**Kick-off: two-head CO2 laser cutter**

Sign makers, garment shops and case makers cut the same pattern many times from wood, acrylic, cloth, leather and paper. They want an enclosed flat-bed CO2 laser cutter with two heads that cut side by side. It is a mid-priced machine, so cost counts, but accuracy and service access count too. We plan 300 a year.

**Work**
- Field 1600 x 1000 mm; work up to 180 mm high; 80 kg spread evenly over the bed.
- Head spacing adjustable between jobs, from 100 to 800 mm.
- At least 100 W of beam at each head.
- 600 mm/s on both horizontal axes; cuts placed within 0.2 mm.
- Long sheets up to 1 m wide must pass through from side to side.

**Site**
- Floor space 2.7 m wide and 2.1 m deep, over everything that sticks out.
- At most 700 kg; two people must be able to roll it across a workshop.
- Single phase, 230 V, 16 A outlet, at most 2000 W.
- The customer supplies chiller, air pump and extraction. They connect by hoses of 8 mm bore, 6 mm air tube and a 150 mm exhaust hose.
- Sooty workshop, 10 to 35 °C.

**People**
- The operator watches the cut with the machine shut.
- One person opens the machine with one hand, and it stays open.
- Opening any guard that is used in daily work must cut the beam. Feeding long sheets needs a deliberate exception that not everyone can set.

**Our shop**
We are a sheet-metal and welding shop with a small machining section. There is no money for press tools or moulds, and none of our milling machines takes a whole cabinet.

---

**What sets the sizes**

The hard cases are a gantry on rails 1.93 m apart at 600 mm/s, glass laser tubes near moving parts, and straight rails in a welded cabinet that we can't mill. Axes: x to the right, y to the rear, z up from the floor.

**1. Two tubes across the rear**

One beam split in two would tie both heads to one source. I take two 130 W tubes, which fire and dim separately. With three mirrors and a lens each, at an assumed 2% loss per optic, 130 x 0.98⁴ = 120 W reaches the work.

Each tube is 1650 long and 80 in diameter. On the gantry, two tubes of 4.2 kg would raise the moving mass from about 20 to 28 kg and put 24 kV in a drag chain. Along the sides, they need bays outside the gantry's sweep: two of 115 mm, for a 106 mm clamp and its adjustment, already make the machine 2.65 m wide, of the 2.7 m allowed. A rear bay 270 mm deep holds both, and there is depth to spare.

The beams lie at z = 982 and 1027. The left head's top adjuster rises 33 above the lower beam, so a 12 mm upper beam clears it by about 6.

**2. Straight rails in a crooked cabinet**

The cabinet is welded from 40 mm steel tube and folded DC01 sheet. Shimming each Y rail at its 21 screws would take too long. Instead, each rail's seat is welded to a loose 80 x 40 x 3 bearer and milled with it. The bearer then bolts to two post caps on shims of 1 to 3 mm, in 11 mm holes under large washers.

Two posts a side leave the feed path open. Half the gantry, 98 N, at the middle of the 1360 mm span bends the bearer by FL³/48EI = 0.14 mm; seat and rail reduce that.

**3. A gantry that stays square**

The beam is a 70 x 55 extrusion in 6063. Two motors, one a side, could lose steps separately and rack it. One motor drives a cross shaft and two 15 mm belts.

The motor sits at the centre. At 130 N, each 12 mm half shaft carries 0.93 N m over 947 mm and winds up by 0.08 mm at the belt, equally on both sides. With the motor at one end, only the far side would lag, by about twice as much.

A 3:1 belt stage gives 30 mm per motor turn, or 0.15 mm per full step of a 200-step motor. Direct drive would give 0.45 mm.

To reach 600 mm/s before the field begins, the gantry needs 0.6²/(2 x 6.5) = 28 mm. Y rails 1200 long would leave it 14 mm at each end; they are 1240 long, which leaves 34 mm.

| Axis | Rated force | Motor torque needed at 1200 rpm | Holding torque |
|---|---|---|---|
| Y | 130 N | 0.62 N m | 1.9 N m |
| X | 80 N | 0.38 N m | 1.2 N m |

**4. Two heads, one belt**

A second X motor would add mass and wiring for heads that cut the same pattern. Both carriages ride one 15 mm rail. The left one is fixed to the belt; the right one clamps to its teeth with thumb screws, so the spacing changes in 3 mm steps, from 75 mm up.

**5. A table over its own scrap**

Four Tr20 x 4 screws lift the table. One belt round all four would cross the front, where scrap comes out, so each side has its own belt from one central motor. Table and load, about 134 kg, need 1315 x 0.004/(2π x 0.36) = 2.3 N m at the screws, and half that at the 4.5 N m motor through 2:1. The thread's lead angle of 4° is below its friction angle of about 7°, so it holds without a brake.

The bed is 47 extruded blades at 35 mm pitch. Hoppers with 40° sides feed two trays that slide out to the front.

**6. Lid, guards and the keyed exception**

The lid has three acrylic windows, 4 mm thick. The longest has 1200 mm between its outer studs and grows 2.1 mm over 25 K; 7 mm holes on M4 studs take that up.

At 67° the handle's axis stands at 1.97 m; at 90° it would be at 2.17 m. Two 750 N gas springs act 93 mm from the hinge: 140 N m, against about 97 N m from a 33 kg lid with its centre 0.3 m forward.

Contacts on lid, front panel, tube cover and the three feed strips lie in series and enable both tube supplies. The front panel needs one because it is opened to empty the scrap trays; its contact is looped into the lid's lead, where the key can't bridge it. A key position bridges only the two side strips, as a sheet fed from side to side doesn't need the front one open.

**7. Fumes, water and high voltage**

A duct behind the bed draws through 19 holes and 9 slots, together 1.8 times the spigot's bore area. The high-voltage supplies stand 30 mm above the floor under a drip hood, with drains beside them. Mains and control electrics sit in the right bay and water enters at the left.

**Cables and hoses**

One drag chain leads to the gantry and one to each head. Motor, sensor and air lines run in them; 24 kV and water stay in the fixed rear bay.

**How we make it**

- Skins, doors and covers: DC01, laser-cut and folded. Large corner radii are rolled, so no press tool is needed.
- Frame: S235 tube, sawn, drilled and welded. Rivet nuts give thin walls a thread.
- Stands, carriages and mirror mounts: 6061, milled. Carriages and mirror posts are black anodised. Nozzles, lens tubes and handle posts are turned.
- Gantry beam and blades: 6063 extrusions, sawn. At 300 machines a year, the blades alone use about 15 km. Both need dies; whether these may be paid for is to be asked.
- Shafts: C45, turned and ground.
- Bought: rails, motors, belts, lead screws, sealed bearings, tubes, optics, gas springs, locks and electrics.

**Assembly and service**

1. Weld and coat the cabinet; weld, mill and coat the bearers separately.
2. Fit catches and contacts, then level the bearers. Add castors and feet.
3. Fit lift screws, motor and belts, then trays and table.
4. Fit Y rails and cross shaft. Bring in the gantry from the side and clamp its belts.
5. Add heads, mirrors, drag chains and electrics, then cables and hoses.
6. Fit and connect the glass tubes, then fit blades, doors, covers and lid. Align the beams and prove the interlocks.

Hatches in the bulkhead reach the shaft couplings, Y motor and lift idlers. The tube cover opens over both tubes, and the left corner cover comes off over the first mirrors.

**Check against the brief**

The model doesn't yet include the changes required below before release: it still has the old gas springs and mounts, and lacks the side openings' guards, the key's dependence on them, the service doors' own key, stronger castors and a vent filter.

- Field: met by the right head, 1629 x 1069. At 100 mm spacing the left lens stops at x = 722, short of the field's right edge.
- Spacing: met, from 75 mm up. At 800 mm, each head still travels 929 mm.
- Work height: met, 197 mm at the set focus.
- 80 kg: the drive is sufficient; bed flatness is to be tested. The middle 40 x 40 x 2 bar alone would sag 2 mm under 564 N. The hoppers welded to it help, the notched rack hardly; the sag with them is to be worked out.
- Beam power: 120 W calculated, to be tested.
- 600 mm/s: to be tested. Y needs 28 mm to reach speed and has 34 mm beyond the field at each end. The test must show whether the other 6 mm are enough for friction and the motor's inertia, which the sum leaves out. With the heads 100 mm apart, X has only 6 mm at the left, which takes 0.6²/(2 x 0.006) = 30 m/s². Whether 80 N gives that, and both motors their torque at 1200 rpm, is to be worked out.
- 0.2 mm: to be tested; shaft wind-up uses 0.08 mm under acceleration, and belt stretch must be added. Over 25 K a free aluminium beam grows 1600 x 0.000023 x 25 = 0.9 mm and the steel bearers 1000 x 0.000012 x 25 = 0.3 mm, so X and Y need a correction for temperature.
- 1 m sheets: met, 1160 mm clear. They need support outside the machine.
- Floor space: met, 2420 x 1895 mm over locks, fan guards, handle and spigot.
- Mass: estimated at 590 kg, to be weighed. On an uneven floor, two diagonal ones of the four 200 kg castors may carry nearly all of it, about 295 kg each, so they must be stronger; rolling by two people is to be tested.
- Power: the tubes take 2 x 24 kV x 28 mA = 1344 W, about 1490 W at 90% efficiency. That leaves about 510 W for drives and controls, whose supplies are rated at 600 W together, so the total is to be measured, as is the current, put at 14 A of the outlet's 16 A. Above 2000 W, the tubes' current must be limited.
- Hose connections: met, with 8 mm water barbs, 6 mm air unions and a 150 mm spigot.
- Soot and temperature: shaft bearings and guide blocks are sealed; to be tested in use. The electrics' vents still need a filter.
- View of the cut: through three windows; to be tested at the field's corners.
- Lid: missed when partly open; fully open, to be tested. Below about 15° it sinks shut; cold, weak springs may let it sink from about 40°, which is a pinch risk. Before release, the gas springs and their mounts must change so that it holds above 15° even then, yet lies shut when warm. Their force and mounting points are to be worked out for 10 to 35 °C; the squeeze at the front edge below 15° is to be measured, and so is the pull that one hand needs to open it.
- Guards: missed when long sheets are fed, as with a side strip bridged the machine is no longer closed. Before release, each side opening needs a guard that closes it above and below the sheet, and fully where none lies, to keep stray beam in and hands out; the key may work only with both fitted. How the guards follow the sheet's thickness and tell the key that they are fitted is to be worked out. Lid, front panel, tube cover and feed strips have contacts, still to be tested. Keyed service doors have none, yet the front panel's key opens them, so they need a key of their own.
- Cost: not costed.

design.py (build123d, millimetres) builds the pieces and their assembly, and ends with product, the parts list, where each made piece names the folder of its shop programs. Its other words: bodies: what moves as one, the first standing still; joins: how the copies of a body hold; joints: a tree, each at 0 in the pose drawn; stops: copies that meet at the end of a range; loops: pins that close a linkage; couples: gears, screws, belts and cables; cables: drawn only; order: each copy with the way it comes from, and how far; show: about six seconds of the product at work; slings: cloth or cord fast to two bodies; yearly: how many are made in a year; spec: the ratings, loads, sizes and flows of such a product; drives: what moves each axis; tools: tool points with their payload. Part 1 of 6:

FILE: design.py
"""Enclosed CO2 laser cutter with two heads, 1600 x 1000. x to the right, y from the housings' front to the rear, z up."""
import math
from collections import defaultdict
from contextlib import contextmanager

from build123d import *


UP, DOWN, RIGHT, LEFT, BACK, FRONT = (0, 0, 1), (0, 0, -1), (1, 0, 0), (-1, 0, 0), (0, 1, 0), (0, -1, 0)
SIDES = (1, -1)  # right, left
ON, UNDER = (Align.CENTER, Align.CENTER, Align.MIN), (Align.CENTER, Align.CENTER, Align.MAX)
PITCH = {3: 0.5, 4: 0.7, 5: 0.8, 6: 1, 8: 1.25, 16: 2}
CLEAR = {3: 3.4, 4: 4.5, 5: 5.5, 6: 6.6, 8: 9, 16: 18}
HEAD_ROOM = {4: 8, 5: 10}  # counterbores for cap screws
CLINCH = {3: (4.2, 6.3, 1.5), 4: (5.4, 7.9, 2), 5: (6.4, 8.7, 2), 6: (8.7, 11, 4)}  # nuts for sheet: hole, body, height
RIVET_NUT, RIVET_SINK = {4: (6.1, 9.5, 4.5), 5: (7.1, 11, 5.5)}, 1  # nuts for tube: hole, length once set, thread; depth of the countersink
CLINCH_HOLE, RIVET_HOLE = ({m: size[0] for m, size in nut.items()} for nut in (CLINCH, RIVET_NUT))
WASHERS = {"Washer M5": (5.3, 10, 1), "Washer M8": (8.4, 16, 1.6), "Large washer M5": (5.3, 15, 2), "Large washer M6": (6.4, 17, 3)}  # bore, outside, thickness
FLOAT = {5: 9, 6: 11}  # holes under large washers, which take up the error of a welded frame
ACCESS_D, WASHER_ACCESS_D = 14, 20  # let a screw head or a socket, or a large washer, into a tube
SLOT_TRAVEL = 8  # of the optics' mounts

# Cabinet
HALF_W, DEPTH, TOP, BASE = 1205, 1790, 1095, 295
MID = DEPTH / 2
SIDE_IN, CORNER_R, RIM = 890, 50, 30  # the housings' inner edge, their corners, the border round the doors
SKIN, STOUT, HEAVY = 1.5, 2, 4  # sheet thicknesses
BEND_R = 2  # inside the folds of pans and lid
TUBE = 40
FLOOR = BASE + TUBE + STOUT
ROOF = TOP - SKIN
DECK, DECK_IN = 673, 860
POST_X, POST_Y, POST_TOP = 970, (100, 1460), 770  # the posts stand clear of a sheet that is fed through the whole field
PARTITION_X = POST_X - TUBE / 2 - SKIN
BULK_Y = 1517.5
SHELF, SHELF_LIP, SHELF_SCREW_Z = 920, 32, 903
HATCHES = {"Y hatch": ((260, 64), [(0, 840), (0, 972)]), "Lift hatch": ((240, 200), [(690, 470), (-690, 470)])}  # in the bulkhead: opening; x and z of each
HATCH_LAP, HATCH_SCREW = (18, 14), 10  # a plate's overlap at its sides and above and below; its screws from the opening's corners
DRAINS, DRAIN_D = [(x, 1725) for x in (350, 620, 810)], 12  # in the floor of the rear bay
SEAM_Y, COVER_FOOT = 1560, 890  # where the corner covers begin and end
COVER_SCREWS, COVER_REAR_X = ((1016, 1575), (1160, 1665)), 1047
REAR_SCREW_X = (-840, -420, 0, 420, 840)
INNER_RIM, ROOF_RAIL_H = 27, 25
PLINTH_Z, PLINTH_T, PLINTH_W, PLINTH_FLARE, PLINTH_NECK, PLINTH_LIP = 130, 3, 278, 32, 30, 25
FOOT_X, FOOT_Y, CASTOR_Y = 1062, 90, 300
CASTOR_HOLES = [(u, v) for u in (-30, 30) for v in (-40, 40)]
PAD_W, PAD_T, PAD_EDGE = 110, 10, 55
GROMMET_HOLE = 35

# Doors
DOOR_DEEP, DOOR_GAP = 20, 2
RAIL_LEG, PIN_DEEP, PIN_D = 40.5, 11.5, 4
PIN_SPAN = 1200
STRIP_TOP = 787
DOOR_W = DEPTH - 2 * RIM - 2 * DOOR_GAP
OPENING_TOP = ROOF - RIM
BAY_X = HALF_W - DOOR_DEEP - SKIN  # back of the door rails
LOCK_Y, LOCK_Z = (235, 1230), {"lower": 600, "strip": 766, "upper": 1030}
DOOR_Z = {"lower": (FLOOR, DECK - SKIN - DOOR_GAP), "strip": (DECK, STRIP_TOP - DOOR_GAP), "upper": (STRIP_TOP + SKIN, OPENING_TOP - DOOR_GAP)}
LOCK_D, LOCK_FLAT, LOCK_CAM = 19, 16, 45
MIDDLE, PROUD, PROUD_REAR = 900, 20, 15  # half width of lid and front panels; how far they stand out
STRIP_LOCK_X, STRIP_MID, PULL_X, PANEL_LOCK_Z = 860, 733, 530, 611
KEEPER = (-43, 9)  # a notch for a cam that swings up and points sideways, from below its axis to just over it
CATCH_D, CATCH_Z = 16, 30  # a magnet on each door rail's leg
STRIP_BAR, STRIP_BAR_Z = (1680, 15, 30), (685, 752)  # two tubes behind the front strip
PULL_CUT = (78, 32)
FAN_Y, FAN_Z, FAN_PITCH, FAN_BORE, FAN_DEEP, GUARD_T = (352, 785), 515, 82.5, 88, 25, 4
VENT_Y, VENT_Z, VENT_PITCH, VENT_COUNT, VENT_D = 955, 395, 20, (78, 4), 6
DOOR_HOLE = (70, 375)
DOOR_EARTH_Z, DOOR_EARTH_DEEP = {"lower": 560, "upper": 850}, 12  # a stud in the rear flange of both doors to the right bays

# Controls, on top of the right housing and in the recess in its front
PANEL_X = 1037
KEYPAD_Y, KEYPAD_CUT = 137, (150, 100)
ROCKER_Y, ROCKER_PITCH, ROCKER_CUT = 257, 54, (22, 28.5)
BUTTON_Y, METER_Y, PAIR_X, STOP_Y, BUTTON_HOLE = 313, 365, 56, 435, 22.3
METER_CUT = (76, 39)
RECESS_X, RECESS_Z, RECESS = 1100, 492, (106, 190, 25)
RECESS_ROWS, RECESS_PAIR, PORT_CUT = (60, 15, -30), 22, (19, 19)
INLET, INLET_CUT = (1100, 420), (32.5, 24.5)  # IEC 60320 C20
PANEL_EARTH, CORNER_EARTH = (700, 650), (1000, 970)  # x, z of the studs in rear panel and right corner cover
MAINS_EARTH = ((1040, 370), (1005, 370))  # studs for the inlet and for the electrical plate
AIR_X, AIR_Z, PORT_HOLE = (1125, 1160), 560, 14.2  # one for each head
WATER_X, WATER_Z = (980, 1080), (700, 800)  # one loop each; in, out

# Lid and covers
CROWN = TOP + PROUD
HINGE_Y, REAR_HINGE_Y, KNUCKLE, LEAF_T, HINGE_GAP = 985, 1562, 9, 4, 1.5
HINGE_Z = CROWN + KNUCKLE / 2
LID_HINGES, COVER_HINGES = (-696, -232, 232, 696), (-700, 0, 700)
HINGE_PITCH, HINGE_REACH = 42, 20
LID_OPEN, NOSE_FOOT = 67, 790
LID_TUBE, LID_FRONT_Y, SOLE_W, SOLE_T, SOLE_Y = (40, 20), 75, 12, 3, (52, 980)
SOLE_X = MIDDLE - SKIN - SOLE_W / 2
LID_SIDE_X = SOLE_X - (SOLE_W + LID_TUBE[0]) / 2
WINDOW_X, WINDOW_Y, WINDOW, PANE_T = 410, 488, (730, 655), 4
WINDOW_STUDS = [(u, v) for u in (-320, 0, 320) for v in (-347, 347)]
SLIT_Z, SLIT_H, SLIT_TOP, SLIT_BOTTOM = 950, 116, 703, 645
SLIT_STUDS = [(u, v) for u in (-600, -200, 200, 600) for v in (-72, 72)]
HANDLE_L, HANDLE_D, HANDLE_POST_X, HANDLE_Z, HANDLE_OFF, HANDLE_FLAT = 700, 20, 275, 830, 45, 2
STRUT_PLATE_T, STRUT_LUG_T, STRUT_RISE, STRUT_STROKE, STRUT_END = 12, 8, 11, 120, 16
STRUT_SEAT_X = SIDE_IN - STRUT_PLATE_T
STRUT_FOOT, STRUT_LUG = (905, 1048), (700, 1078)
BUMPER_X, BUMPER_Y, BUMPER_D, BUMPER_T, BUMPER_HOLE = 894, [75 + 175 * k for k in range(4)], 8, 2, 4  # rubber studs under each side of the lid
COVER_LOCK_Z = 1015
CONTACTS, SWITCH_PITCH = ((13, 830), (1773, 950), (13, 750), (13, 595)), 26  # y, z of the safety contacts of lid, tube cover, front strip and front panel
SIDE_CONTACT, SIDE_MAGNET_Z, STRIP_MAGNET_Z, PANEL_MAGNET_Z = (1174, 1440), 685, CONTACTS[2][1], CONTACTS[3][1]  # x, y of a side strip's contact on the deck; the magnets of strips and front panel
MAGNET_X, MAGNET_STUDS, MAGNET_EAR = SIDE_IN - 9.5, (-26, 26), 3
COVER_EARTH = (780, 1103.5)  # x, z of the stud in the tube cover's front flange

# Guides: 15 mm profile rail with square blocks
RAIL_W, RAIL_PITCH, RAIL_SINK, GUIDE_H, BLOCK_L, BLOCK_HOLES = 15, 60, 5.3, 28, 61.4, 26
BUFFER_D, BUFFER_CORE, BUFFER_H, BUFFER_ASIDE = 30, 12, 23.5, 5  # a buffer meets its block's face above and beside the rail
BEARING = (12, 28, 8)  # 6001
SEAT_D, SHOULDER_D = BEARING[1] - 0.02, 22  # 28 N7

# Belts: HTD 3M and 5M, 15 wide
BELT_W, BELT_LAND = 15, 0.38
PULLEY_FACE, FLANGE_T, HUB_L, FLAT_CUT, FLAT_W = 17, 1.2, 8, 0.5, 7
MOTOR_TEETH, WHEEL_TEETH, DRIVE_TEETH = 20, 60, 30
BELT_R = 15  # back of a travel belt on its pulley
REDUCTION_C = 80.2  # centres for a belt 285 long
PULLEY_HALF = PULLEY_FACE / 2 + FLANGE_T
STAND_T, STAND_R, STAND_FOOT, STAND_SCREW, STAND_GAP = 12, 20, 8, 11, 36  # screw: its distance from the column
STAND_Y = (STAND_GAP + STAND_T) / 2
MOTOR_BELT = STAND_T + 1 + PULLEY_HALF  # from a motor's flange to the middle of its belt
NEMA23 = dict(side=56.4, pitch=47.14, hole=5.1, pilot=38.1, flange=5, shaft=8, out=21, corner=4.8)
NEMA34 = dict(side=86, pitch=69.6, hole=6.5, pilot=73, flange=9, shaft=14, out=37, corner=7)
MOTORS = {"X": (NEMA23, 56), "Y": (NEMA23, 76), "Lift": (NEMA34, 80)}  # frame, length
MOTOR_PLATE = 32  # half width of a stand round its motor
IDLER_OFF = 12  # from an idler's stand to the middle of its belt

# Y axis
BEARER_W, BEARER_X, BEARER_Y = 80, 990, (9, 1494)
POST_CAP, BEARER_SHIM_T, BEARER_SCREWS = (BEARER_W, 52, 8), 2, [(18, -16), (18, 16)]
BEARER_Z = POST_TOP + POST_CAP[2] + BEARER_SHIM_T
BEARER_MID, BEARER_TOP = sum(BEARER_Y) / 2, BEARER_Z + TUBE
SEAT_W, SEAT_T, SEAT_L = 25, 7, 1290
Y_RAIL_X, Y_RAIL_Y, Y_RAIL_L = 965, 705, 1240
Y_RAIL_Z = BEARER_TOP + SEAT_T
END_PLATE_Z, END_PLATE_T, END_PLATE = Y_RAIL_Z + GUIDE_H, 10, (945, 1075, 170)  # inner x, outer x, length
Y_BLOCK_OFF, Y_CLAMP_OFF, Y_CLAMP_HOLES = 55, -65, (24, 24)
Y_BELT_X = BEARER_X + STAND_T / 2 + IDLER_OFF
Y_SHAFT_Y, Y_SHAFT_Z, Y_IDLER_Y = 1450, END_PLATE_Z - BELT_R, 48
COUPLING_X, COUPLING_L = 61, 40
Y_HOME_Y, Y_HOME_WAY = 1285, 12  # the switch's lead leaves by a hole under it

# Gantry and X axis
GANTRY_Y, BEAM_L, BEAM_W, BEAM_H, BEAM_NOSE = 565, 2220, 70, 55, 8
BEAM_WALLS = (3.5, 6, 7)  # sides, bottom, top
BEAM_Z = END_PLATE_Z + END_PLATE_T
BEAM_TOP = BEAM_Z + BEAM_H
BEAM_SCREWS = [(x, v) for x in (958, 1058) for v in (-20, 20)]
X_RAIL_X, X_RAIL_L = -42, 1790
CARRIAGE_T, CARRIAGE_W, CARRIAGE_NOSE, CARRIAGE_TAIL = 8, 75, 26, 104  # pushed together, the carriages keep the right head clear of the left gas spring
CARRIAGE_Z = BEAM_TOP + GUIDE_H
CARRIAGE_TOP = CARRIAGE_Z + CARRIAGE_T
X_SHAFT_X, X_SHAFT_Z, X_IDLER_X = 940, CARRIAGE_TOP + BELT_R, -990
X_CLAMP_HOLES = (50, 24)
X_HOME = (-925, 25)
TALL_STAND, LOW_STAND = X_SHAFT_Z - BEAM_TOP, Y_SHAFT_Z - BEARER_TOP
X_TRAY, X_TRAY_X, X_TRAY_SCREWS = (860, 74), (-510, 410), (-390, 0, 390)  # length, width; left and right tray
BEAM_WAY = (-50, 20, 24)  # cables leave the beam here: x, height, diameter
X_CHAIN_OFF, X_CHAIN_END, X_CHAIN_RUN = (57, 89), (-100, 0), 860  # left and right: behind the rail, the fixed ends; both straight runs together
Y_CHAIN_X, Y_CHAIN_END, Y_CHAIN_RUN, Y_TRAY = 1135, 720, 620, (70, 1380, 138, 790)  # tray: from, to, width, top of its floor
CHAIN_W, CHAIN_H, CHAIN_LINK, CHAIN_SCREW = 30, 16, 25, 8
CHAIN_PLATE_SCREWS = [(1092, -20), (1092, 20)]

# Heads and optics
HEAD_X, HEAD_Y = (-150, -50), 490
HEAD_OFF = GANTRY_Y - HEAD_Y
MIRROR_RISE, BEAM_STEP = 26, 45
BEAM_LINE = (CARRIAGE_TOP + MIRROR_RISE, CARRIAGE_TOP + MIRROR_RISE + BEAM_STEP)
MIRROR_X, TUBE_Y = (-1050, -1115), (1618, 1722)
MIRROR_D, MIRROR_T, CELL, CELL_T, CELL_LIP, CELL_GAP, CELL_PITCH = 25, 3, 50, 10, 1.5, 2, 20
CELL_BACK, CELL_SEAT = CELL_T - CELL_LIP, CELL_LIP + CELL_GAP
ADJUSTERS = [(0, CELL_PITCH), (-CELL_PITCH, -CELL_PITCH), (CELL_PITCH, -CELL_PITCH)]
CELL_SPRINGS = [(-CELL_PITCH, 0), (CELL_PITCH, 0)]
SPRING_D, SPRING_WIRE, SPRING_FITTED, SPRING_FREE = 5.2, 0.7, 8, 10.5
BARREL_THREAD = 27  # M27 x 1, of the mirror caps and lens sleeves
POST_W, POST_T, POST_SCREW, APERTURE, APERTURE_MOUTH = 52, 8, 16, 33, 46
MIRROR_BASE_T, BASE_SEAT = 12, 3.5  # the rear base is thinner by its shim; what a counterbore leaves under a post
SHELF_SCREWS = [(-1095, GANTRY_Y), (-1045, GANTRY_Y)]
BASE_SCREWS, REAR_BASE = [(-1105, 1600), (-1059, 1740)], (-1080, 1670, 124, 168)  # base: middle and size
BLOCK_X, BEAM_BORE = (-26, 16), 16
BLOCK_SCREWS = [(u, v) for u in (-19, 1) for v in (-20, 20)]
SLEEVE_D, SLEEVE_L, SLEEVE_LOCK = 30, 58, 48
LENS_D, LENS_Z, LENS_EDGE, LENS_R = 20, 818, 2, 71  # zinc selenide, focus 50.8
LENS_TUBE_D, LENS_TUBE_L, LENS_BORE, SPACER_H, SPACER_BORE = 22, 92, 15, 3, 16
SPACER_Z = LENS_EDGE + math.sqrt(LENS_R ** 2 - (SPACER_BORE / 2) ** 2) - math.sqrt(LENS_R ** 2 - (LENS_D / 2) ** 2)
HOLDER_TOP, HOLDER_FOOT, HOLDER_PORT, NOZZLE_THREAD, NOZZLE_L = 13, -22, -8, 16, 21  # heights from the lens's flat face
NOZZLE_Z = LENS_Z + HOLDER_FOOT - NOZZLE_L
PROBE, POINTER, PROBE_D, POINTER_D, PROBE_CLAMP_Z, PROBE_CLAMP_T = (-24, -10), (22, -10), 12, 8, 848, 8
PROBE_Z, POINTER_Z = NOZZLE_Z - 3.5, PROBE_CLAMP_Z - 12  # the probe clears work that lies at the focus by 3
PLUNGER_D, PLUNGER_OUT, PLUNGER_TRAVEL = 4, 7, 5  # the bare bed lifts it by 1 at the upper lift switch
LASER_L, LASER_D, LASER_X, LASER_SUPPORT = 1650, 80, -880, 350  # x of the output end
SADDLE_W, SADDLE_T, SADDLE_SCREW, ROD_L, LINER_T = 106, 20, 47, 110, 1.5
SADDLE_X = (LASER_X + LASER_SUPPORT, LASER_X + LASER_L - LASER_SUPPORT)
SADDLE_FOOT, FOOT_OFF, FOOT_HOLE = (40, 120, 8), 22, 10  # the two tubes' feet stand to either side of a bench arm's middle; rods and slots, of a foot's
BOOT_R, BOOT_WALL, BOOT_L, BOOT_GRIP = 32, 3, 80, 15  # over each anode

# Bench under the tube shelf
ARM_W, ARM_Y, ARM_X = 80, (1524, 1780), (*SADDLE_X, -1082)
ARM_Z = SHELF - STOUT - TUBE
BENCH_Y, BENCH_Z, BENCH_HALF, BENCH_POST_X = DEPTH - SKIN - TUBE / 2, ARM_Z - TUBE, 1130, (480, 870)

# Table and lift
BED, TABLE_Z, TABLE_HALF, TABLE_Y = 675, 605, 850, (110, 630, 1150)
TABLE_MID = TABLE_Y[1]
TABLE_L = TABLE_Y[2] - TABLE_Y[0] + TUBE
BLADE_COUNT, BLADE_PITCH, BLADE_T, BLADE_H = 47, 35, 4, 25
RACK_H, RIM_Z = 20, (630, 670)
HOPPER_SLOPE, HOPPER_DEEP, HOPPER_KNEE, HOPPER_LIP = 40, 120, 15, 20  # knee: over the frame's underside
BAY_HALF = (TABLE_HALF - TUBE, (TABLE_Y[1] - TABLE_Y[0] - TUBE) / 2)  # of each opening in the table's frame
LIFT_X, LIFT_Y, LIFT_RANGE, LIFT_LEAD = 890, (170, 1090), (-105, 99), 4  # 201 between the switches, which trip 1.5 before the stops
NUT_Z, NUT_FLANGE, NUT_SCREW, LIFT_BRACKET_W, TABLE_SCREW = 522, 8, 22.5, 80, 25
HOUSING_T, HOUSING_SCREW = 12, 42
LIFT_TEETH, LIFT_BELT_Z = (20, 40), (386.5, 369.5)  # motor, screws; right and left belt
LIFT_MOTOR_Y, LIFT_MOTOR_Z, MOTOR_RIB_Y, MOTOR_FOOT_X = 1296, 408, 1388, 40
LIFT_IDLER_X, LIFT_IDLER_D, LIFT_IDLER_HALF = 798, 40, 12.5  # each belt's own tensioner, on the rear lift rib
IDLER_PLATE_T, IDLER_SCREWS, IDLER_TRAVEL, SPACER = 12, (-90, -45), 16, (8.4, 16)
IDLER_RISE = [z - LIFT_IDLER_HALF - IDLER_PLATE_T - FLOOR for z in LIFT_BELT_Z]
LIFT_STOP, LIFT_STOP_OFF, LIFT_LIP = (40, 20, 8), 32, 28  # a jaw's reach, height and thickness; lip: how far the bracket reaches past the screw
SENSOR_L, SENSOR_GAP = 40, 1
LIFT_TARGET = (NUT_Z - NUT_FLANGE, NUT_Z + HEAVY)  # the lower switch sees the nut's flange come down, the upper one the bracket's lip come up
LIFT_SWITCH_X, LIFT_SWITCH_Z = LIFT_X + LIFT_LIP + SENSOR_GAP, [edge + z + early for edge, z, early in zip(LIFT_TARGET, LIFT_RANGE, (0.5, -0.5))]
SCRAP_TRAY, TRAY_GUIDE, TRAY_PLAY = (710, 800, 35), 20, 2  # two trays, side by side under both hoppers

# Fume duct
DUCT_TOP, DUCT_HALF, DUCT_FRONT, DUCT_NOSE, DUCT_FOOT = Y_SHAFT_Z - TALL_STAND, 800, 1280, 35, (1430, 615)
DUCT_HOLES = (1372, 19, 82, 25)  # y, count, pitch, diameter
SPIGOT_D, SPIGOT_Z, SPIGOT_OUT = 150, 702, 30

# Electrics
PLATE_X, PLATE_Y, PLATE_Z = POST_X + TUBE / 2 + STOUT, (POST_Y[0] - TUBE / 2, 1500), (350, 622)
PLATE_SCREW_Z, PLATE_FLANGE = (370, 570), 15
UNITS = {  # y and z on the plate; length along y, height, depth
    "Controller": (300, 465, 200, 150, 38), "X driver": (590, 465, 76, 118, 34), "Y driver": (680, 465, 76, 118, 34), "Lift driver": (785, 465, 97, 150, 52),
    "Logic supply": (905, 465, 97, 159, 30), "Motor supply": (1030, 465, 115, 190, 30), "Mains filter": (1400, 465, 50, 85, 35), "Wireless module": (475, 395, 70, 40, 20)}
DIN_RAIL, WIRE_DUCT, DUCT_SLOTS = (1230, 465, 220), (815, 602, 1250), 25  # y, z, length; pitch
BOARD_AT, BOARD, BOARD_HOLES, STANDOFF_H = (475, 500), (100, 80, 1.6), (90, 70), 10
PLUG_X, PLUG_PINS, PLUG_TOP = [-35.35 + 9.6 * k for k in range(8)], 3.5, 9  # the board's two-pole plugs: first pins, pitch, height
CONTACT_PLUG_Y, CONTACT_PLUGS = -32, dict(zip(("Tube cover", "Front strip", "Right strip", "Left strip", "Key"), PLUG_X[2:]))  # its lower row
HV_AT, HV_SIZE, HV_Z = ((-145, 1650), (145, 1650)), (260, 190, 95), FLOOR + 30  # on a stand, midway between the tubes' water ends
HOOD_HALF, HOOD_KNEE, HOOD_EAVE, HOOD_LIP = 320, 560, (1770, 535), 28  # sheds drips behind the supplies
HOOD_SCREWS = [(x, HOOD_KNEE + HOOD_LIP - 10) for x in (-280, 0, 280)]
LIGHT_X, LIGHT_Z = 450, 16  # the work light's screws, in the lid's hinge beam
DECK_HOLES = [(Y_CHAIN_X, POST_Y[0]), (1110, 40), (1065, 40), (Y_CHAIN_X, 1400)]  # all in front of or behind the way of a sheet
PARTITION_HOLE = (1400, 560)
BULK_WINDOW = (1095, 515, 165, 290)  # joins each lower bay to the rear: x, z, width, height
SHELF_HOLES = [(850, 1670), (-850, 1565), (-810, 1670), (620, 1618), (620, 1740), (850, 1565)]


# ---------------------------------------------------------------- features that many pieces share

def at(x=0, y=0, z=0, up=UP, across=None):
    """A place whose z points along up and whose x points along across."""
    return Location(Plane((x, y, z), x_dir=across or (RIGHT if abs(up[0]) < 0.5 else BACK), z_dir=up))


def upright(x, y, z, up):
    """A place whose z points level along up and whose y points to the sky."""
    return at(x, y, z, up, tuple(Vector(UP).cross(Vector(up))))


def square(u, v=None):
    """The four corners of a hole pattern."""
    return [(a * u / 2, b * (v or u) / 2) for a in (-1, 1) for b in (-1, 1)]


def row(count, pitch):
    return [(k - (count - 1) / 2) * pitch for k in range(count)]


def outline(*corners):
    """A sketch through corners (u, v); a third number rounds that corner."""
    with BuildSketch() as sketch:
        Polygon(*[c[:2] for c in corners], align=None)
        for c in corners:
            if len(c) > 2:
                fillet(sketch.vertices().sort_by_distance((c[0], c[1], 0))[0], c[2])
    return sketch.sketch


def folded(t, *corners):
    """The section of folded sheet that lies to the left of the line through corners; a third number is an inner radius other than t."""
    points = [Vector(c[0], c[1]) for c in corners]
    ways = [(b - a).normalized() for a, b in zip(points, points[1:])]
    lefts = [Vector(-w.Y, w.X) for w in ways]
    near, far = [corners[0][:2]], [tuple(points[0] + lefts[0] * t)[:2]]
    for k in range(1, len(points) - 1):
        r, turns_left = corners[k][2] if len(corners[k]) > 2 else t, ways[k - 1].cross(ways[k]).Z > 0
        mitre = points[k] + (lefts[k - 1] + lefts[k]) * (t / (1 + lefts[k - 1].dot(lefts[k])))
        near.append((*corners[k][:2], r + t * turns_left))
        far.append((mitre.X, mitre.Y, r + t * (not turns_left)))
    return outline(*near, corners[-1][:2], tuple(points[-1] + lefts[-1] * t)[:2], *far[::-1])


def flange(a, b, deep, t=SKIN, r=BEND_R):
    """Folds a flange up from the edge a to b of a plate that lies to its left on z = 0, with a relief at each end."""
    way = Vector(b[0] - a[0], b[1] - a[1])
    inward = Vector(-way.Y, way.X).normalized()
    with Locations(at((a[0] + b[0]) / 2, (a[1] + b[1]) / 2, across=tuple(way))):
        Box(way.length + 6 * t, 6 * t, t, align=ON, mode=Mode.SUBTRACT)
    extrude(Plane(a, x_dir=inward, z_dir=way) * folded(t, (0, deep), (0, 0, r), (3 * t, 0)), amount=way.length, dir=way.normalized())


def slab(x, y, z, mode=Mode.ADD):
    """A box between limits."""
    with Locations((sum(x) / 2, sum(y) / 2, sum(z) / 2)):
        Box(abs(x[1] - x[0]), abs(y[1] - y[0]), abs(z[1] - z[0]), mode=mode)


def rounds(points, d, length, way=UP, mode=Mode.ADD):
    """Cylinders that start at points and run along way."""
    with Locations(*[at(*p, up=way) for p in points]):
        Cylinder(d / 2, length, align=ON, mode=mode)


def bores(points, d, depth, way=DOWN):
    rounds(points, d, depth, way, Mode.SUBTRACT)


def blind_taps(points, m, depth, way=DOWN):
    """Tapped holes, drilled three pitches deeper."""
    bores(points, m, depth, way)
    bores(points, m - PITCH[m], depth + 3 * PITCH[m], way)


def rivet_holes(points, m, wall, way=DOWN):
    """Countersunk, so that the rivet nuts lie flush."""
    bores(points, RIVET_HOLE[m], wall, way)
    with Locations(*[at(*p, up=way) for p in points]):
        Cone(RIVET_HOLE[m] / 2 + RIVET_SINK, RIVET_HOLE[m] / 2, RIVET_SINK, align=ON, mode=Mode.SUBTRACT)


def holes(points, d):
    """Round holes in a sketch."""
    with Locations(*points):
        Circle(d / 2, mode=Mode.SUBTRACT)


def slots(points, d, high, travel=4, turn=0):
    """Screw holes in a plate on z = 0, drawn out along x unless they are turned."""
    with BuildSketch() as sketch:
        with Locations(*points):
            SlotCenterToCenter(travel, d, rotation=turn)
    extrude(sketch.sketch, amount=high, mode=Mode.SUBTRACT)


def windows(points, size, way=DOWN, depth=SKIN):
    """Rectangular cut-outs that start at points."""
    with Locations(*[at(*p, up=way) for p in points]):
        Box(size[0], size[1], depth, align=ON, mode=Mode.SUBTRACT)


def hexagon(af, z0, z1, mode=Mode.ADD):
    with BuildSketch(Plane.XY.offset(z0)) as sketch:
        RegularPolygon(af / 2, 6, major_radius=False)
    extrude(sketch.sketch, amount=z1 - z0, mode=mode)


def turned(profile):
    """A solid of revolution about z from (radius, z) corners."""
    with BuildPart() as part:
        with BuildSketch(Plane.XZ):
            add(outline(*profile))
        revolve(axis=Axis.Z)
    return part.part


def steel_tube(length, w=TUBE, h=TUBE, wall=2):
    """Box section along x, standing on z = 0."""
    with BuildPart() as tube:
        with BuildSketch(Plane.YZ):
            with Locations((0, h / 2)):
                RectangleRounded(w, h, 2 * wall)
                RectangleRounded(w - 2 * wall, h - 2 * wall, wall, mode=Mode.SUBTRACT)
        extrude(amount=length / 2, both=True)
    return tube.part


def tray(w, h, deep, t=SKIN, bottom=None, corner=0):
    """A pan on z = 0 with four flanges; bottom: another depth for the flange at -y, which is folded tight to stand on; corner: a radius at the two +y corners."""
    x, y, end, top = w / 2, h / 2, 3 * t, corner + 3 * t
    with BuildPart() as pan:
        with BuildSketch():
            add(outline((-x, -y), (x, -y), *[(u, y, corner) if corner else (u, y) for u in (x, -x)]))
        extrude(amount=t)
        flange((end - x, -y), (x - end, -y), bottom or deep, t, t if bottom else BEND_R)
        flange((x, end - y), (x, y - top), deep, t)
        flange((x - top, y), (top - x, y), deep, t)
        flange((-x, y - top), (-x, end - y), deep, t)
    return pan.part


def rail_holes(length):
    return row(int((length - RAIL_W) // RAIL_PITCH) + 1, RAIL_PITCH)


def buffer_holes(length, side=1):
    """Along and across a rail, from its middle."""
    return [(x, side * BUFFER_ASIDE) for x in row(2, length + BUFFER_D)]


def hinge_holes(hinges):
    return [x + u for x in hinges for u in row(2, HINGE_PITCH)]


def unit_holes(name):
    """y and z of the two screws through an electrical unit's ears."""
    y, z, _, high, _ = UNITS[name]
    return [(y, z + v) for v in row(2, high + 12)]


# ---------------------------------------------------------------- cabinet

def plinth_corners():
    """The plinth's outside from its inner top edge round to the outer one; the outer bottom edge is the origin."""
    high, inner = BASE - PLINTH_Z, -PLINTH_W - PLINTH_FLARE
    return [(inner, high), (inner, high - PLINTH_NECK), (-PLINTH_W, high - PLINTH_NECK - PLINTH_FLARE), (-PLINTH_W, 0), (0, 0), (0, high)]


def make_plinth():
    x, (inner, high) = FOOT_X - HALF_W, plinth_corners()[0]
    with BuildPart() as plinth:
        with BuildSketch(Plane.XZ):
            add(folded(PLINTH_T, (inner + PLINTH_LIP, high), *plinth_corners()))
        extrude(amount=MID - PLINTH_T, both=True)
        bores([(x, e * (MID - FOOT_Y), 0) for e in SIDES], CLEAR[16], PLINTH_T, UP)
        bores([(x + u, e * (MID - CASTOR_Y) + v, 0) for e in SIDES for u, v in CASTOR_HOLES], CLEAR[8], PLINTH_T, UP)
    return plinth.part


def make_plinth_cap():
    *bends, last = plinth_corners()
    with BuildPart() as cap:
        with BuildSketch(Plane.XZ):
            add(outline(*[(*c, PLINTH_T * (1 if k == 2 else 2)) for k, c in enumerate(bends)], last))
        extrude(amount=PLINTH_T / 2, both=True)
    return cap.part


def make_foot_pad():
    castor = CASTOR_Y - FOOT_Y
    with BuildPart() as pad:
        with BuildSketch():
            with Locations((0, castor / 2)):
                RectangleRounded(PAD_W, castor + 2 * PAD_EDGE, 5)
            holes([(0, 0)], 16)
            holes([(u, castor + v) for u, v in CASTOR_HOLES], 8)
        extrude(amount=PAD_T)
    return pad.part


def make_front_sill():
    return steel_tube(2 * (HALF_W - SKIN))


def make_rear_sill():
    with BuildPart() as sill:
        add(make_front_sill())
        rivet_holes([(x, TUBE / 2, TUBE / 2) for x in REAR_SCREW_X], 4, 2, FRONT)
    return sill.part


def make_long_sill():
    return steel_tube(DEPTH - 2 * (SKIN + TUBE))


IDLER_NUTS = [LIFT_IDLER_X + u for u in IDLER_SCREWS]


def make_floor_rib():  # takes the lift screws' bearings and the belts' idlers, or the lift motor's bracket
    with BuildPart() as rib:
        add(steel_tube(2 * POST_X - TUBE, wall=3))
        rivet_holes([(s * x, 0, TUBE) for s in SIDES for x in (LIFT_X - HOUSING_SCREW, LIFT_X + HOUSING_SCREW, MOTOR_FOOT_X, *IDLER_NUTS)], 5, 3)
    return rib.part


def hv_holes():
    return [(x + u, y + v) for x, y in HV_AT for u, v in square(HV_SIZE[0] + 14, HV_SIZE[1] - 40)]


def make_floor():  # one half; the other is the same plate turned over
    with BuildPart() as floor:
        with BuildSketch():
            add(outline((0, SKIN), (HALF_W - SKIN, SKIN), (HALF_W - SKIN, DEPTH - SKIN), (0, DEPTH - SKIN)))
            holes([(LIFT_X + u, y) for y in LIFT_Y for u in row(2, 2 * HOUSING_SCREW)] + [(MOTOR_FOOT_X, MOTOR_RIB_Y)] + [(x, LIFT_Y[1]) for x in IDLER_NUTS], CLEAR[5])
            holes([(HALF_W - PIN_DEEP, MID + v) for v in row(2, PIN_SPAN)], PIN_D)
            holes(DRAINS, DRAIN_D)
        extrude(amount=STOUT / 2, both=True)
    return floor.part


def make_supply_stand():  # keeps the HV supplies off a wet floor
    half = HV_SIZE[1] / 2 + 5
    front, rear = HV_AT[0][1] - half, HV_AT[0][1] + half
    with BuildPart() as stand:
        with BuildSketch(Plane.YZ):
            add(folded(STOUT, (rear, FLOOR), (rear, HV_Z), (front, HV_Z), (front, FLOOR)))
        extrude(amount=HOOD_HALF - 20, both=True)
        bores([(x, y, HV_Z) for x, y in hv_holes()], CLINCH_HOLE[4], STOUT)
    return stand.part


def make_supply_hood():
    wall = BULK_Y + SKIN
    with BuildPart() as hood:
        with BuildSketch(Plane.YZ):
            add(folded(SKIN, (wall, HOOD_KNEE + HOOD_LIP), (wall, HOOD_KNEE), HOOD_EAVE, (HOOD_EAVE[0], HOOD_EAVE[1] - 15)))
        extrude(amount=HOOD_HALF, both=True)
        bores([(x, wall, z) for x, z in HOOD_SCREWS], CLEAR[4], SKIN, BACK)
    return hood.part


def make_post():
    length = POST_TOP - FLOOR
    with BuildPart() as post:
        add(steel_tube(length, wall=3))
        rivet_holes([(z - FLOOR - length / 2, 0, TUBE) for z in PLATE_SCREW_Z], 5, 3)
    return post.part


def post_plate(t, hole):
    with BuildPart() as plate:
        with BuildSketch():
            Rectangle(*POST_CAP[:2])
            holes(BEARER_SCREWS, hole)
        extrude(amount=t)
    return plate.part


def make_post_cap():
    return post_plate(POST_CAP[2], 6)


def make_bearer_shim():  # picked from 1 to 3 thick, until both rail seats lie level and in one plane
    return post_plate(BEARER_SHIM_T, CLEAR[6])


def make_partition():
    with BuildPart() as wall:
        with BuildSketch(Plane.YZ):
            add(outline((SKIN, FLOOR), (BULK_Y, FLOOR), (BULK_Y, DECK - STOUT), (SKIN, DECK - STOUT)))
            holes([PARTITION_HOLE], GROMMET_HOLE)
            holes([(LIFT_Y[1], z) for z in LIFT_SWITCH_Z], 8.2)  # lift switches
        extrude(amount=SKIN / 2, both=True)
    return wall.part


DECK_NUTS = [(LIFT_X, y + v) for y in LIFT_Y for v in row(2, 2 * HOUSING_SCREW)]


def make_deck():
    notch = (SIDE_IN + SKIN + 0.5, INNER_RIM + 0.5)
    with BuildPart() as deck:
        with BuildSketch():
            add(outline((DECK_IN, notch[1]), notch, (notch[0], SKIN), (BAY_X, SKIN), (BAY_X, BULK_Y), (DECK_IN, BULK_Y)))
            with Locations(*[(POST_X, y) for y in POST_Y]):
                RectangleRounded(TUBE + 0.6, TUBE + 0.6, 5, mode=Mode.SUBTRACT)
            holes(DECK_NUTS, CLINCH_HOLE[5])
            holes(DECK_HOLES, GROMMET_HOLE)
            holes([(SIDE_CONTACT[0], SIDE_CONTACT[1] + v) for v in row(2, SWITCH_PITCH)], CLEAR[3])
        extrude(amount=STOUT / 2, both=True)
    return deck.part


def stand_holes(half=STAND_R):
    return row(2, 2 * (half + STAND_SCREW))


BEARER_NUTS = [y + v for y in (Y_IDLER_Y, Y_SHAFT_Y) for v in stand_holes()]


def bearer_screws(s):
    """x and y of the screws into the caps of one side's posts."""
    return [(s * (BEARER_X + u), y + v) for y in POST_Y for u, v in BEARER_SCREWS]


def make_bearer():  # along x, which is the machine's y; it has holes along both edges, to serve on either side
    with BuildPart() as bearer:
        add(steel_tube(BEARER_Y[1] - BEARER_Y[0], BEARER_W, wall=3))
        rivet_holes([(y - BEARER_MID, 0, TUBE) for y in BEARER_NUTS], 5, 3)
        bores([(Y_HOME_Y - BEARER_MID, 0, TUBE)], 8, 3)
        bores([(Y_HOME_Y - BEARER_MID, 0, 0)], Y_HOME_WAY, 3, UP)
        screws = [(y - BEARER_MID, e * (x - BEARER_X), TUBE) for x, y in bearer_screws(1) for e in SIDES]
        bores(screws, FLOAT[6], TUBE)
        bores(screws, WASHER_ACCESS_D, TUBE / 2)
    return bearer.part


def make_rail_seat():  # welded to the loose bearer, then milled and tapped with it, before the bearer is bolted into the cabinet
    with BuildPart() as seat:
        Box(SEAT_L, SEAT_W, SEAT_T, align=ON)
        bores([(x, 0, SEAT_T) for x in rail_holes(Y_RAIL_L)], 4, SEAT_T)
        bores([(x, y, SEAT_T) for x, y in buffer_holes(Y_RAIL_L)], 6, SEAT_T)
    return seat.part


def hatch_screws(name):
    w, h = HATCHES[name][0]
    return square(w + 2 * HATCH_SCREW, h - 2 * HATCH_SCREW)


BULKHEAD_NUTS = HOOD_SCREWS + [(x + u, z + v) for name, (_, middles) in HATCHES.items() for x, z in middles for u, v in hatch_screws(name)]


def make_bulkhead():
    with BuildPart() as wall:
        with BuildSketch(Plane.XZ):
            add(outline((-BAY_X, FLOOR), (BAY_X, FLOOR), (BAY_X, ROOF), (-BAY_X, ROOF)))
            with Locations(*[(s * (SIDE_IN + SKIN / 2), TOP) for s in SIDES]):
                Rectangle(2 * SKIN, 2 * INNER_RIM + 1, mode=Mode.SUBTRACT)
            holes(list(zip(MIRROR_X, BEAM_LINE)), 24)
            holes([(0, SPIGOT_Z)], SPIGOT_D - 2 * STOUT)
            with Locations(*[(s * BULK_WINDOW[0], BULK_WINDOW[1]) for s in SIDES]):
                RectangleRounded(*BULK_WINDOW[2:], 10, mode=Mode.SUBTRACT)
            for opening, middles in HATCHES.values():
                with Locations(*middles):
                    RectangleRounded(*opening, 10, mode=Mode.SUBTRACT)
            holes(BULKHEAD_NUTS, CLINCH_HOLE[4])
        extrude(amount=-SKIN)
    return wall.part


def hatch(name):
    with BuildPart() as plate:
        with BuildSketch():
            RectangleRounded(*[size + 2 * lap for size, lap in zip(HATCHES[name][0], HATCH_LAP)], 5)
            holes(hatch_screws(name), CLEAR[4])
        extrude(amount=SKIN)
    return plate.part


def make_y_hatch():  # one leads to the couplings that square the gantry, the other to the Y motor and its belt
    return hatch("Y hatch")


def make_lift_hatch():  # leads to a lift belt's idler and rear screw
    return hatch("Lift hatch")


def duct_corners():
    return [(BULK_Y, DUCT_TOP), (DUCT_FRONT, DUCT_TOP), (DUCT_FRONT, DUCT_TOP - DUCT_NOSE), DUCT_FOOT, (BULK_Y, DUCT_FOOT[1])]


DUCT_NUTS = [(s * STAND_Y, Y_SHAFT_Y + v) for s, half in zip(SIDES, (STAND_R, MOTOR_PLATE)) for v in stand_holes(half)]


def make_fume_duct():
    y, count, pitch, d = DUCT_HOLES
    with BuildPart() as duct:
        with BuildSketch(Plane.YZ):
            add(folded(STOUT, *duct_corners()[:3]))
        extrude(amount=DUCT_HALF, both=True)
        bores([(x, y, DUCT_TOP) for x in row(count, pitch)], d, STOUT)
        bores([(u, v, DUCT_TOP) for u, v in DUCT_NUTS], CLINCH_HOLE[5], STOUT)
    return duct.part


def make_duct_floor():  # laps behind the duct's nose; its slots draw from under the table
    _, count, pitch, _ = DUCT_HOLES
    knee = (DUCT_FRONT + STOUT, DUCT_TOP - DUCT_NOSE)
    with BuildPart() as duct:
        with BuildSketch(Plane.YZ):
            add(folded(STOUT, (knee[0], knee[1] + 20), knee, *duct_corners()[3:]))
        extrude(amount=DUCT_HALF, both=True)
        with BuildSketch(Plane((0, (DUCT_FOOT[0] + BULK_Y) / 2, DUCT_FOOT[1]))):
            with GridLocations(2 * pitch, 1, count // 2, 1):
                SlotOverall(100, 25)
        extrude(amount=STOUT, mode=Mode.SUBTRACT)
    return duct.part


def make_duct_end():
    first, *bends, last = duct_corners()
    with BuildPart() as end:
        with BuildSketch(Plane.YZ):
            add(outline(first, *[(*c, 2 * STOUT) for c in bends], last))
        extrude(amount=STOUT / 2, both=True)
    return end.part


def make_spigot():  # takes a 150 mm exhaust hose
    with BuildPart() as spigot:
        with BuildSketch():
            Circle(SPIGOT_D / 2)
            Circle(SPIGOT_D / 2 - STOUT, mode=Mode.SUBTRACT)
        extrude(amount=DEPTH + SPIGOT_OUT - BULK_Y - SKIN)
    return spigot.part


def foot_screws(k):
    """x and y of the screws that hold the feet of the front or rear tube."""
    return [(x - SIDES[k] * (FOOT_OFF - FOOT_HOLE), TUBE_Y[k] + v) for x in SADDLE_X for v in row(2, 2 * SADDLE_SCREW)]


ARM_MID, SHELF_WAYS = sum(ARM_Y) / 2, foot_screws(0) + BASE_SCREWS


def make_bench_beam():
    return steel_tube(2 * BENCH_HALF, wall=3)


def make_bench_post():
    return steel_tube(BENCH_Z - FLOOR)


def make_bench_arm():  # along x, which is the machine's y; it takes a tube's foot or the rear mirror base
    with BuildPart() as arm:
        add(steel_tube(ARM_Y[1] - ARM_Y[0], ARM_W, wall=3))
        nuts = [(y, ARM_X[0] - x) for x, y in foot_screws(0)[:2]] + [(y, ARM_X[2] - x) for x, y in BASE_SCREWS]
        rivet_holes([(y - ARM_MID, v, TUBE) for y, v in nuts], 5, 3)
    return arm.part


SHELF_NUT_X = (*REAR_SCREW_X, COVER_REAR_X, -COVER_REAR_X)


def make_tube_shelf():
    front, rear = BULK_Y + SKIN, DEPTH - SKIN
    with BuildPart() as shelf:
        with BuildSketch(Plane.YZ):
            add(folded(STOUT, (rear, -SHELF_LIP), (rear, 0, 3), (front, 0, 3), (front, -SHELF_LIP)))
        extrude(amount=BAY_X, both=True)
        bores([(x, y, 0) for x, y in SHELF_WAYS], CLEAR[6], STOUT)
        bores([(x, y, 0) for x, y in SHELF_HOLES], GROMMET_HOLE, STOUT)
        bores([(x, rear, SHELF_SCREW_Z - SHELF) for x in SHELF_NUT_X], CLINCH_HOLE[4], STOUT, FRONT)
    return shelf.part


def make_left_housing():  # front and top in one sheet; x = 0 is its inner edge on the right, its outer on the left
    with BuildPart() as wrap:
        with BuildSketch(Plane.YZ):
            add(folded(SKIN, (SEAM_Y, TOP), (0, TOP, CORNER_R - SKIN), (0, BASE)))
        extrude(amount=HALF_W - SIDE_IN)
    return wrap.part


def make_right_housing():
    x = PANEL_X - SIDE_IN
    with BuildPart() as wrap:
        add(make_left_housing())
        windows([(x, KEYPAD_Y, TOP)], KEYPAD_CUT)
        windows([(x + u, ROCKER_Y, TOP) for u in row(4, ROCKER_PITCH)], ROCKER_CUT)
        windows([(x + s * PAIR_X, METER_Y, TOP) for s in SIDES], METER_CUT)
        bores([(x + s * PAIR_X, BUTTON_Y, TOP) for s in SIDES] + [(x, STOP_Y, TOP)], BUTTON_HOLE, SKIN)
        windows([(RECESS_X - SIDE_IN, 0, RECESS_Z)], RECESS, BACK)
    return wrap.part


def make_port_recess():
    w, h, deep = RECESS
    with BuildPart() as recess:
        add(tray(w + 2 * SKIN, h + 2 * SKIN, deep))
        windows([(RECESS_PAIR, v, SKIN) for v in RECESS_ROWS], ROCKER_CUT)
        windows([(-RECESS_PAIR, v, SKIN) for v in RECESS_ROWS], PORT_CUT)
    return recess.part


def make_side_frame():
    y, r = MID - SKIN, CORNER_R - SKIN
    with BuildPart() as frame:
        with BuildSketch(Plane.YZ):
            add(outline((-y, BASE), (y, BASE), (y, ROOF, r), (-y, ROOF, r)))
            y, r = MID - RIM, CORNER_R - RIM
            add(outline((-y, FLOOR), (y, FLOOR), (y, OPENING_TOP, r), (-y, OPENING_TOP, r)), mode=Mode.SUBTRACT)
        extrude(amount=SKIN / 2, both=True)
    return frame.part


def make_inner_frame():
    rear, low, r = DEPTH - SKIN, TOP - INNER_RIM, CORNER_R - INNER_RIM
    with BuildPart() as frame:
        with BuildSketch(Plane.YZ):
            add(outline((SKIN, FLOOR), (INNER_RIM, FLOOR), (INNER_RIM, low, r), (DEPTH - INNER_RIM, low, r), (DEPTH - INNER_RIM, SHELF), (rear, SHELF),
                        (rear, ROOF, CORNER_R - SKIN), (SKIN, ROOF, CORNER_R - SKIN)))
            for y, z, wide in ((SKIN, STRIP_MID, 12), (rear, COVER_LOCK_Z, 18)):  # keepers for the cams of front strip and tube cover
                with Locations((y, z + sum(KEEPER) / 2)):
                    Rectangle(wide, KEEPER[1] - KEEPER[0], mode=Mode.SUBTRACT)
            holes([(y, z + v) for y, z in CONTACTS for v in row(2, SWITCH_PITCH)], CLEAR[3])
        extrude(amount=SKIN / 2, both=True)
    return frame.part


def make_roof_rail():  # behind the inner frame, where it takes the gas spring's thrust and the hinge beams
    return steel_tube(BULK_Y - CORNER_R, TUBE, ROOF_RAIL_H)


def make_strut_plate():
    y, z = STRUT_FOOT
    with BuildPart() as plate:
        with BuildSketch(Plane.YZ):
            add(outline((-145, TOP - INNER_RIM - z - 5, 3), (-30, TOP - INNER_RIM - z - 5), (-16, -12, 6), (16, -12, 6), (16, ROOF - z - 8, 3), (-145, ROOF - z - 8, 3)))
            holes([(0, 0)], 8)
        extrude(amount=STRUT_PLATE_T / 2, both=True)
    return plate.part


def make_lap_plate():  # under the seam, for the corner cover's screws
    inner, outer, y = SIDE_IN + SKIN, BAY_X, SEAM_Y
    with BuildPart() as plate:
        with BuildSketch():
            add(outline((inner, y - 30), (outer, y - 30), (outer, y + 125, 3), (outer - 45, y + 125, 3), (outer - 45, y + 30, 5), (inner, y + 30)))
            holes(COVER_SCREWS, CLINCH_HOLE[4])
        extrude(amount=STOUT / 2, both=True)
    return plate.part


def corner_cover(s):
    with BuildPart() as cover:
        with BuildSketch(Plane.YZ):
            add(folded(SKIN, (DEPTH, COVER_FOOT + 0.5), (DEPTH, TOP, CORNER_R - SKIN), (SEAM_Y + 0.5, TOP)))
        extrude(amount=s * (HALF_W - SIDE_IN))
        bores([(s * (x - SIDE_IN), y, TOP) for x, y in COVER_SCREWS], CLEAR[4], SKIN)
        bores([(s * (COVER_REAR_X - SIDE_IN), DEPTH, SHELF_SCREW_Z)], CLEAR[4], SKIN, FRONT)
    return cover.part


def make_right_corner_cover():
    with BuildPart() as cover:
        add(corner_cover(1))
        bores([(CORNER_EARTH[0] - SIDE_IN, DEPTH, CORNER_EARTH[1])], 4, SKIN, FRONT)
    return cover.part


def make_left_corner_cover():
    return corner_cover(-1)


def make_mains_plate():  # rear of the right housing
    with BuildPart() as plate:
        with BuildSketch(Plane.XZ):
            add(outline((SIDE_IN, BASE), (HALF_W, BASE), (HALF_W, COVER_FOOT), (SIDE_IN, COVER_FOOT)))
            with Locations(INLET):
                Rectangle(*INLET_CUT, mode=Mode.SUBTRACT)
            holes([(x, AIR_Z) for x in AIR_X], PORT_HOLE)
            holes(MAINS_EARTH, 4)
        extrude(amount=SKIN)
    return plate.part


def make_water_plate():  # rear of the left housing
    with BuildPart() as plate:
        with BuildSketch(Plane.XZ):
            add(outline((-HALF_W, BASE), (-SIDE_IN, BASE), (-SIDE_IN, COVER_FOOT), (-HALF_W, COVER_FOOT)))
            holes([(-x, z) for x in WATER_X for z in WATER_Z], PORT_HOLE)
        extrude(amount=SKIN)
    return plate.part


def make_rear_panel():
    with BuildPart() as panel:
        with BuildSketch(Plane.XZ):
            add(outline((1 - SIDE_IN, BASE, 2), (SIDE_IN - 1, BASE, 2), (SIDE_IN - 1, SHELF - 2 * STOUT, 2), (1 - SIDE_IN, SHELF - 2 * STOUT, 2)))
            holes([(x, z) for x in REAR_SCREW_X for z in (BASE + TUBE / 2, SHELF_SCREW_Z)], CLEAR[4] + 1)
            holes([(0, SPIGOT_Z)], SPIGOT_D + 14)
            holes([PANEL_EARTH], 4)
            with Locations(*[(x, HV_Z + HV_SIZE[2] / 2) for x, _ in HV_AT]):
                with GridLocations(80, 16, 3, 6):
                    SlotOverall(65, 5, mode=Mode.SUBTRACT)
        extrude(amount=SKIN)
    return panel.part


def door_rail(length, ledge, pins=True):
    """An angle along x. Its ledge lies on z = 0 and reaches to -y, where a door stands on two pins; the leg behind y = 0 takes the cams and a catch."""
    with BuildPart() as rail:
        with BuildSketch(Plane.YZ):
            add(folded(SKIN, (-ledge, 0), (SKIN, 0), (SKIN, RAIL_LEG)))
        extrude(amount=length / 2, both=True)
        if pins:
            bores([(x, PIN_DEEP - DOOR_DEEP, SKIN) for x in row(2, PIN_SPAN)], PIN_D, SKIN)
            bores([(0, 0, CATCH_Z)], CLEAR[4], SKIN, BACK)
    return rail.part


def make_side_rail():
    return door_rail(DEPTH - 2 * SKIN, DOOR_DEEP - SKIN)


def make_top_rail():
    return door_rail(DEPTH - 2 * CORNER_R, DOOR_DEEP - SKIN, pins=False)

def make_front_rail():
    return door_rail(2 * SIDE_IN, DOOR_DEEP - SKIN)


BEAM_OFF = HINGE_GAP + SKIN + TUBE / 2  # from a hinge line to the middle of its beam
LID_BEAM_NUTS, COVER_BEAM_NUTS = ([(x, e * (HINGE_REACH - BEAM_OFF), TUBE) for x in hinge_holes(hinges)] for e, hinges in zip(SIDES, (LID_HINGES, COVER_HINGES)))
LIGHT_NUTS = [(s * LIGHT_X, TUBE / 2, LIGHT_Z) for s in SIDES]


def make_lid_beam():
    with BuildPart() as beam:
        add(steel_tube(2 * SIDE_IN, wall=3))
        rivet_holes(LID_BEAM_NUTS, 5, 3)
        rivet_holes(LIGHT_NUTS, 4, 3, FRONT)
    return beam.part


def make_cover_beam():
    with BuildPart() as beam:
        add(steel_tube(2 * SIDE_IN, wall=3))
        rivet_holes(COVER_BEAM_NUTS, 5, 3)
    return beam.part


def make_top_panel():  # face down, its front edge toward +y
    half = (REAR_HINGE_Y - HINGE_Y) / 2
    with BuildPart() as panel:
        add(tray(2 * MIDDLE, 2 * (half - HINGE_GAP), PROUD))
        bores([(x, half - HINGE_REACH, SKIN) for x in hinge_holes(LID_HINGES)] + [(x, HINGE_REACH - half, SKIN) for x in hinge_holes(COVER_HINGES)], CLEAR[5], SKIN)
    return panel.part


def make_scrap_tray():
    return tray(*SCRAP_TRAY)


def make_tray_guide():  # one at each side of the trays, and one behind them
    return steel_tube(SCRAP_TRAY[1], TRAY_GUIDE, TRAY_GUIDE, 1.5)


def make_y_chain_tray():
    first, last, wide, _ = Y_TRAY
    with BuildPart() as channel:
        with BuildSketch(Plane.XZ):
            add(folded(STOUT, (0, 25), (0, -STOUT), (wide, -STOUT), (wide, 25)))
        extrude(amount=first - last)
        x = Y_CHAIN_X - BEARER_X - BEARER_W / 2
        bores([(x + u, Y_CHAIN_END - first, 0) for u in row(2, 2 * CHAIN_SCREW)], CLINCH_HOLE[3], STOUT)
        bores([(x, DECK_HOLES[0][1] - first, 0)], GROMMET_HOLE, STOUT)
    return channel.part


# ---------------------------------------------------------------- doors: face down, the middle of the lower edge at the origin

def lock_holes(points, cam_up):
    """Holes with two flats, which keep the locks from turning."""
    flat = LOCK_FLAT / 2 + 2.1
    with BuildSketch() as sketch:
        with Locations(*points):
            Circle(LOCK_D / 2 + 0.1)
        with Locations(*[(u + e * flat * cam_up, v + e * flat * (not cam_up)) for u, v in points for e in SIDES]):
            Rectangle(4, LOCK_D, rotation=0 if cam_up else 90, mode=Mode.SUBTRACT)
    return sketch.sketch


def door(w, low, high, locks, cam_up=True, corner=0):
    with BuildPart() as pan:
        with Locations((0, (high - low) / 2)):
            add(tray(w, high - low, DOOR_DEEP, bottom=DOOR_DEEP - 2, corner=corner))
        bores([(x, 0, PIN_DEEP) for x in row(2, PIN_SPAN)], PIN_D + 0.8, SKIN, BACK)
        extrude(lock_holes([(u, z - low) for u, z in locks], cam_up), amount=SKIN, mode=Mode.SUBTRACT)
    return pan.part


def side_door(s, level):
    return door(DOOR_W, *DOOR_Z[level], [(s * (MID - y), LOCK_Z[level]) for y in LOCK_Y], corner=(CORNER_R - RIM - DOOR_GAP) * (level == "upper"))


def door_earth(level):
    """The outer end of the earth stud's hole."""
    return -DOOR_W / 2, DOOR_EARTH_Z[level] - DOOR_Z[level][0], DOOR_EARTH_DEEP


def make_right_upper_door():
    with BuildPart() as pan:
        add(side_door(1, "upper"))
        bores([door_earth("upper")], 4, SKIN, RIGHT)
    return pan.part


def make_left_upper_door():
    return side_door(-1, "upper")


def strip_studs(s):
    """In a side strip's own axes: the studs for its contact's magnet."""
    return [(s * (MID - SIDE_CONTACT[1]) + u, SIDE_MAGNET_Z - DECK) for u in MAGNET_STUDS]


def feed_strip(s):
    with BuildPart() as strip:
        add(side_door(s, "strip"))
        bores([(u, v, 0) for u, v in strip_studs(s)], 4, SKIN, UP)
    return strip.part


def make_right_feed_strip():
    return feed_strip(1)


def make_left_feed_strip():
    return feed_strip(-1)


def make_left_lower_door():
    return side_door(-1, "lower")


def make_electrics_door():
    fans = [(MID - y, FAN_Z - FLOOR) for y in FAN_Y]
    with BuildPart() as pan:
        add(side_door(1, "lower"))
        bores([door_earth("lower")], 4, SKIN, RIGHT)
        with BuildSketch():
            with Locations(*fans):
                Circle(FAN_BORE / 2)
                with Locations(*square(FAN_PITCH)):
                    Circle(CLEAR[4] / 2)
            with Locations((MID - DOOR_HOLE[0], DOOR_HOLE[1] - FLOOR)):
                Circle(GROMMET_HOLE / 2)
        extrude(amount=SKIN, mode=Mode.SUBTRACT)
        with Locations((MID - VENT_Y, VENT_Z - FLOOR)):
            with GridLocations(VENT_PITCH, VENT_PITCH, *VENT_COUNT):
                Cylinder(VENT_D / 2, SKIN, align=ON, mode=Mode.SUBTRACT)
    return pan.part


def make_front_panel():
    with BuildPart() as panel:
        add(door(2 * MIDDLE, BASE + SKIN, DOOR_Z["lower"][1], [(s * PULL_X, PANEL_LOCK_Z) for s in SIDES]))
        bores([(-MAGNET_X, PANEL_MAGNET_Z - BASE - SKIN + v, 0) for v in MAGNET_STUDS], 4, SKIN, UP)
    return panel.part


def make_front_strip():
    with BuildPart() as strip:
        add(door(2 * MIDDLE, DECK, STRIP_TOP, [(s * STRIP_LOCK_X, STRIP_MID) for s in SIDES], cam_up=False))
        windows([(s * PULL_X, STRIP_MID - DECK, SKIN) for s in SIDES], PULL_CUT)
        bores([(-MAGNET_X, STRIP_MAGNET_Z - DECK + v, 0) for v in MAGNET_STUDS], 4, SKIN, UP)
    return strip.part


def make_strip_bar():  # the operator leans here
    return steel_tube(*STRIP_BAR)


# ---------------------------------------------------------------- lid and tube cover, drawn shut

def make_lid_skin():
    rear = HINGE_Y - HINGE_GAP
    with BuildPart() as skin:
        with BuildSketch(Plane.YZ):
            add(folded(SKIN, (rear, TOP + 0.5), (rear, CROWN, BEND_R), (-PROUD, CROWN, CORNER_R + PROUD - SKIN), (-PROUD, NOSE_FOOT, BEND_R), (-2, NOSE_FOOT)))
        extrude(amount=MIDDLE, both=True)
        with BuildSketch(Plane.XY.offset(CROWN)):
            with Locations(*[(s * WINDOW_X, WINDOW_Y) for s in SIDES]):
                RectangleRounded(*WINDOW, 22)
                with Locations(*WINDOW_STUDS):
                    Circle(2)
            with Locations(*[(x, HINGE_Y - HINGE_REACH) for x in hinge_holes(LID_HINGES)]):
                Circle(CLEAR[5] / 2)
        extrude(amount=-SKIN, mode=Mode.SUBTRACT)
        with BuildSketch(Plane.XZ.offset(PROUD)):
            low, high = SLIT_Z - SLIT_H / 2, SLIT_Z + SLIT_H / 2
            add(outline((-SLIT_BOTTOM, low, 30), (SLIT_BOTTOM, low, 30), (SLIT_TOP, high, 5), (-SLIT_TOP, high, 5)))
            with Locations(*[(u, SLIT_Z + v) for u, v in SLIT_STUDS], *[(MAGNET_X, CONTACTS[0][1] + v) for v in MAGNET_STUDS]):
                Circle(2)
            with Locations(*[(s * HANDLE_POST_X, HANDLE_Z) for s in SIDES]):
                Circle(CLEAR[6] / 2)
        extrude(amount=-SKIN, mode=Mode.SUBTRACT)
    return skin.part
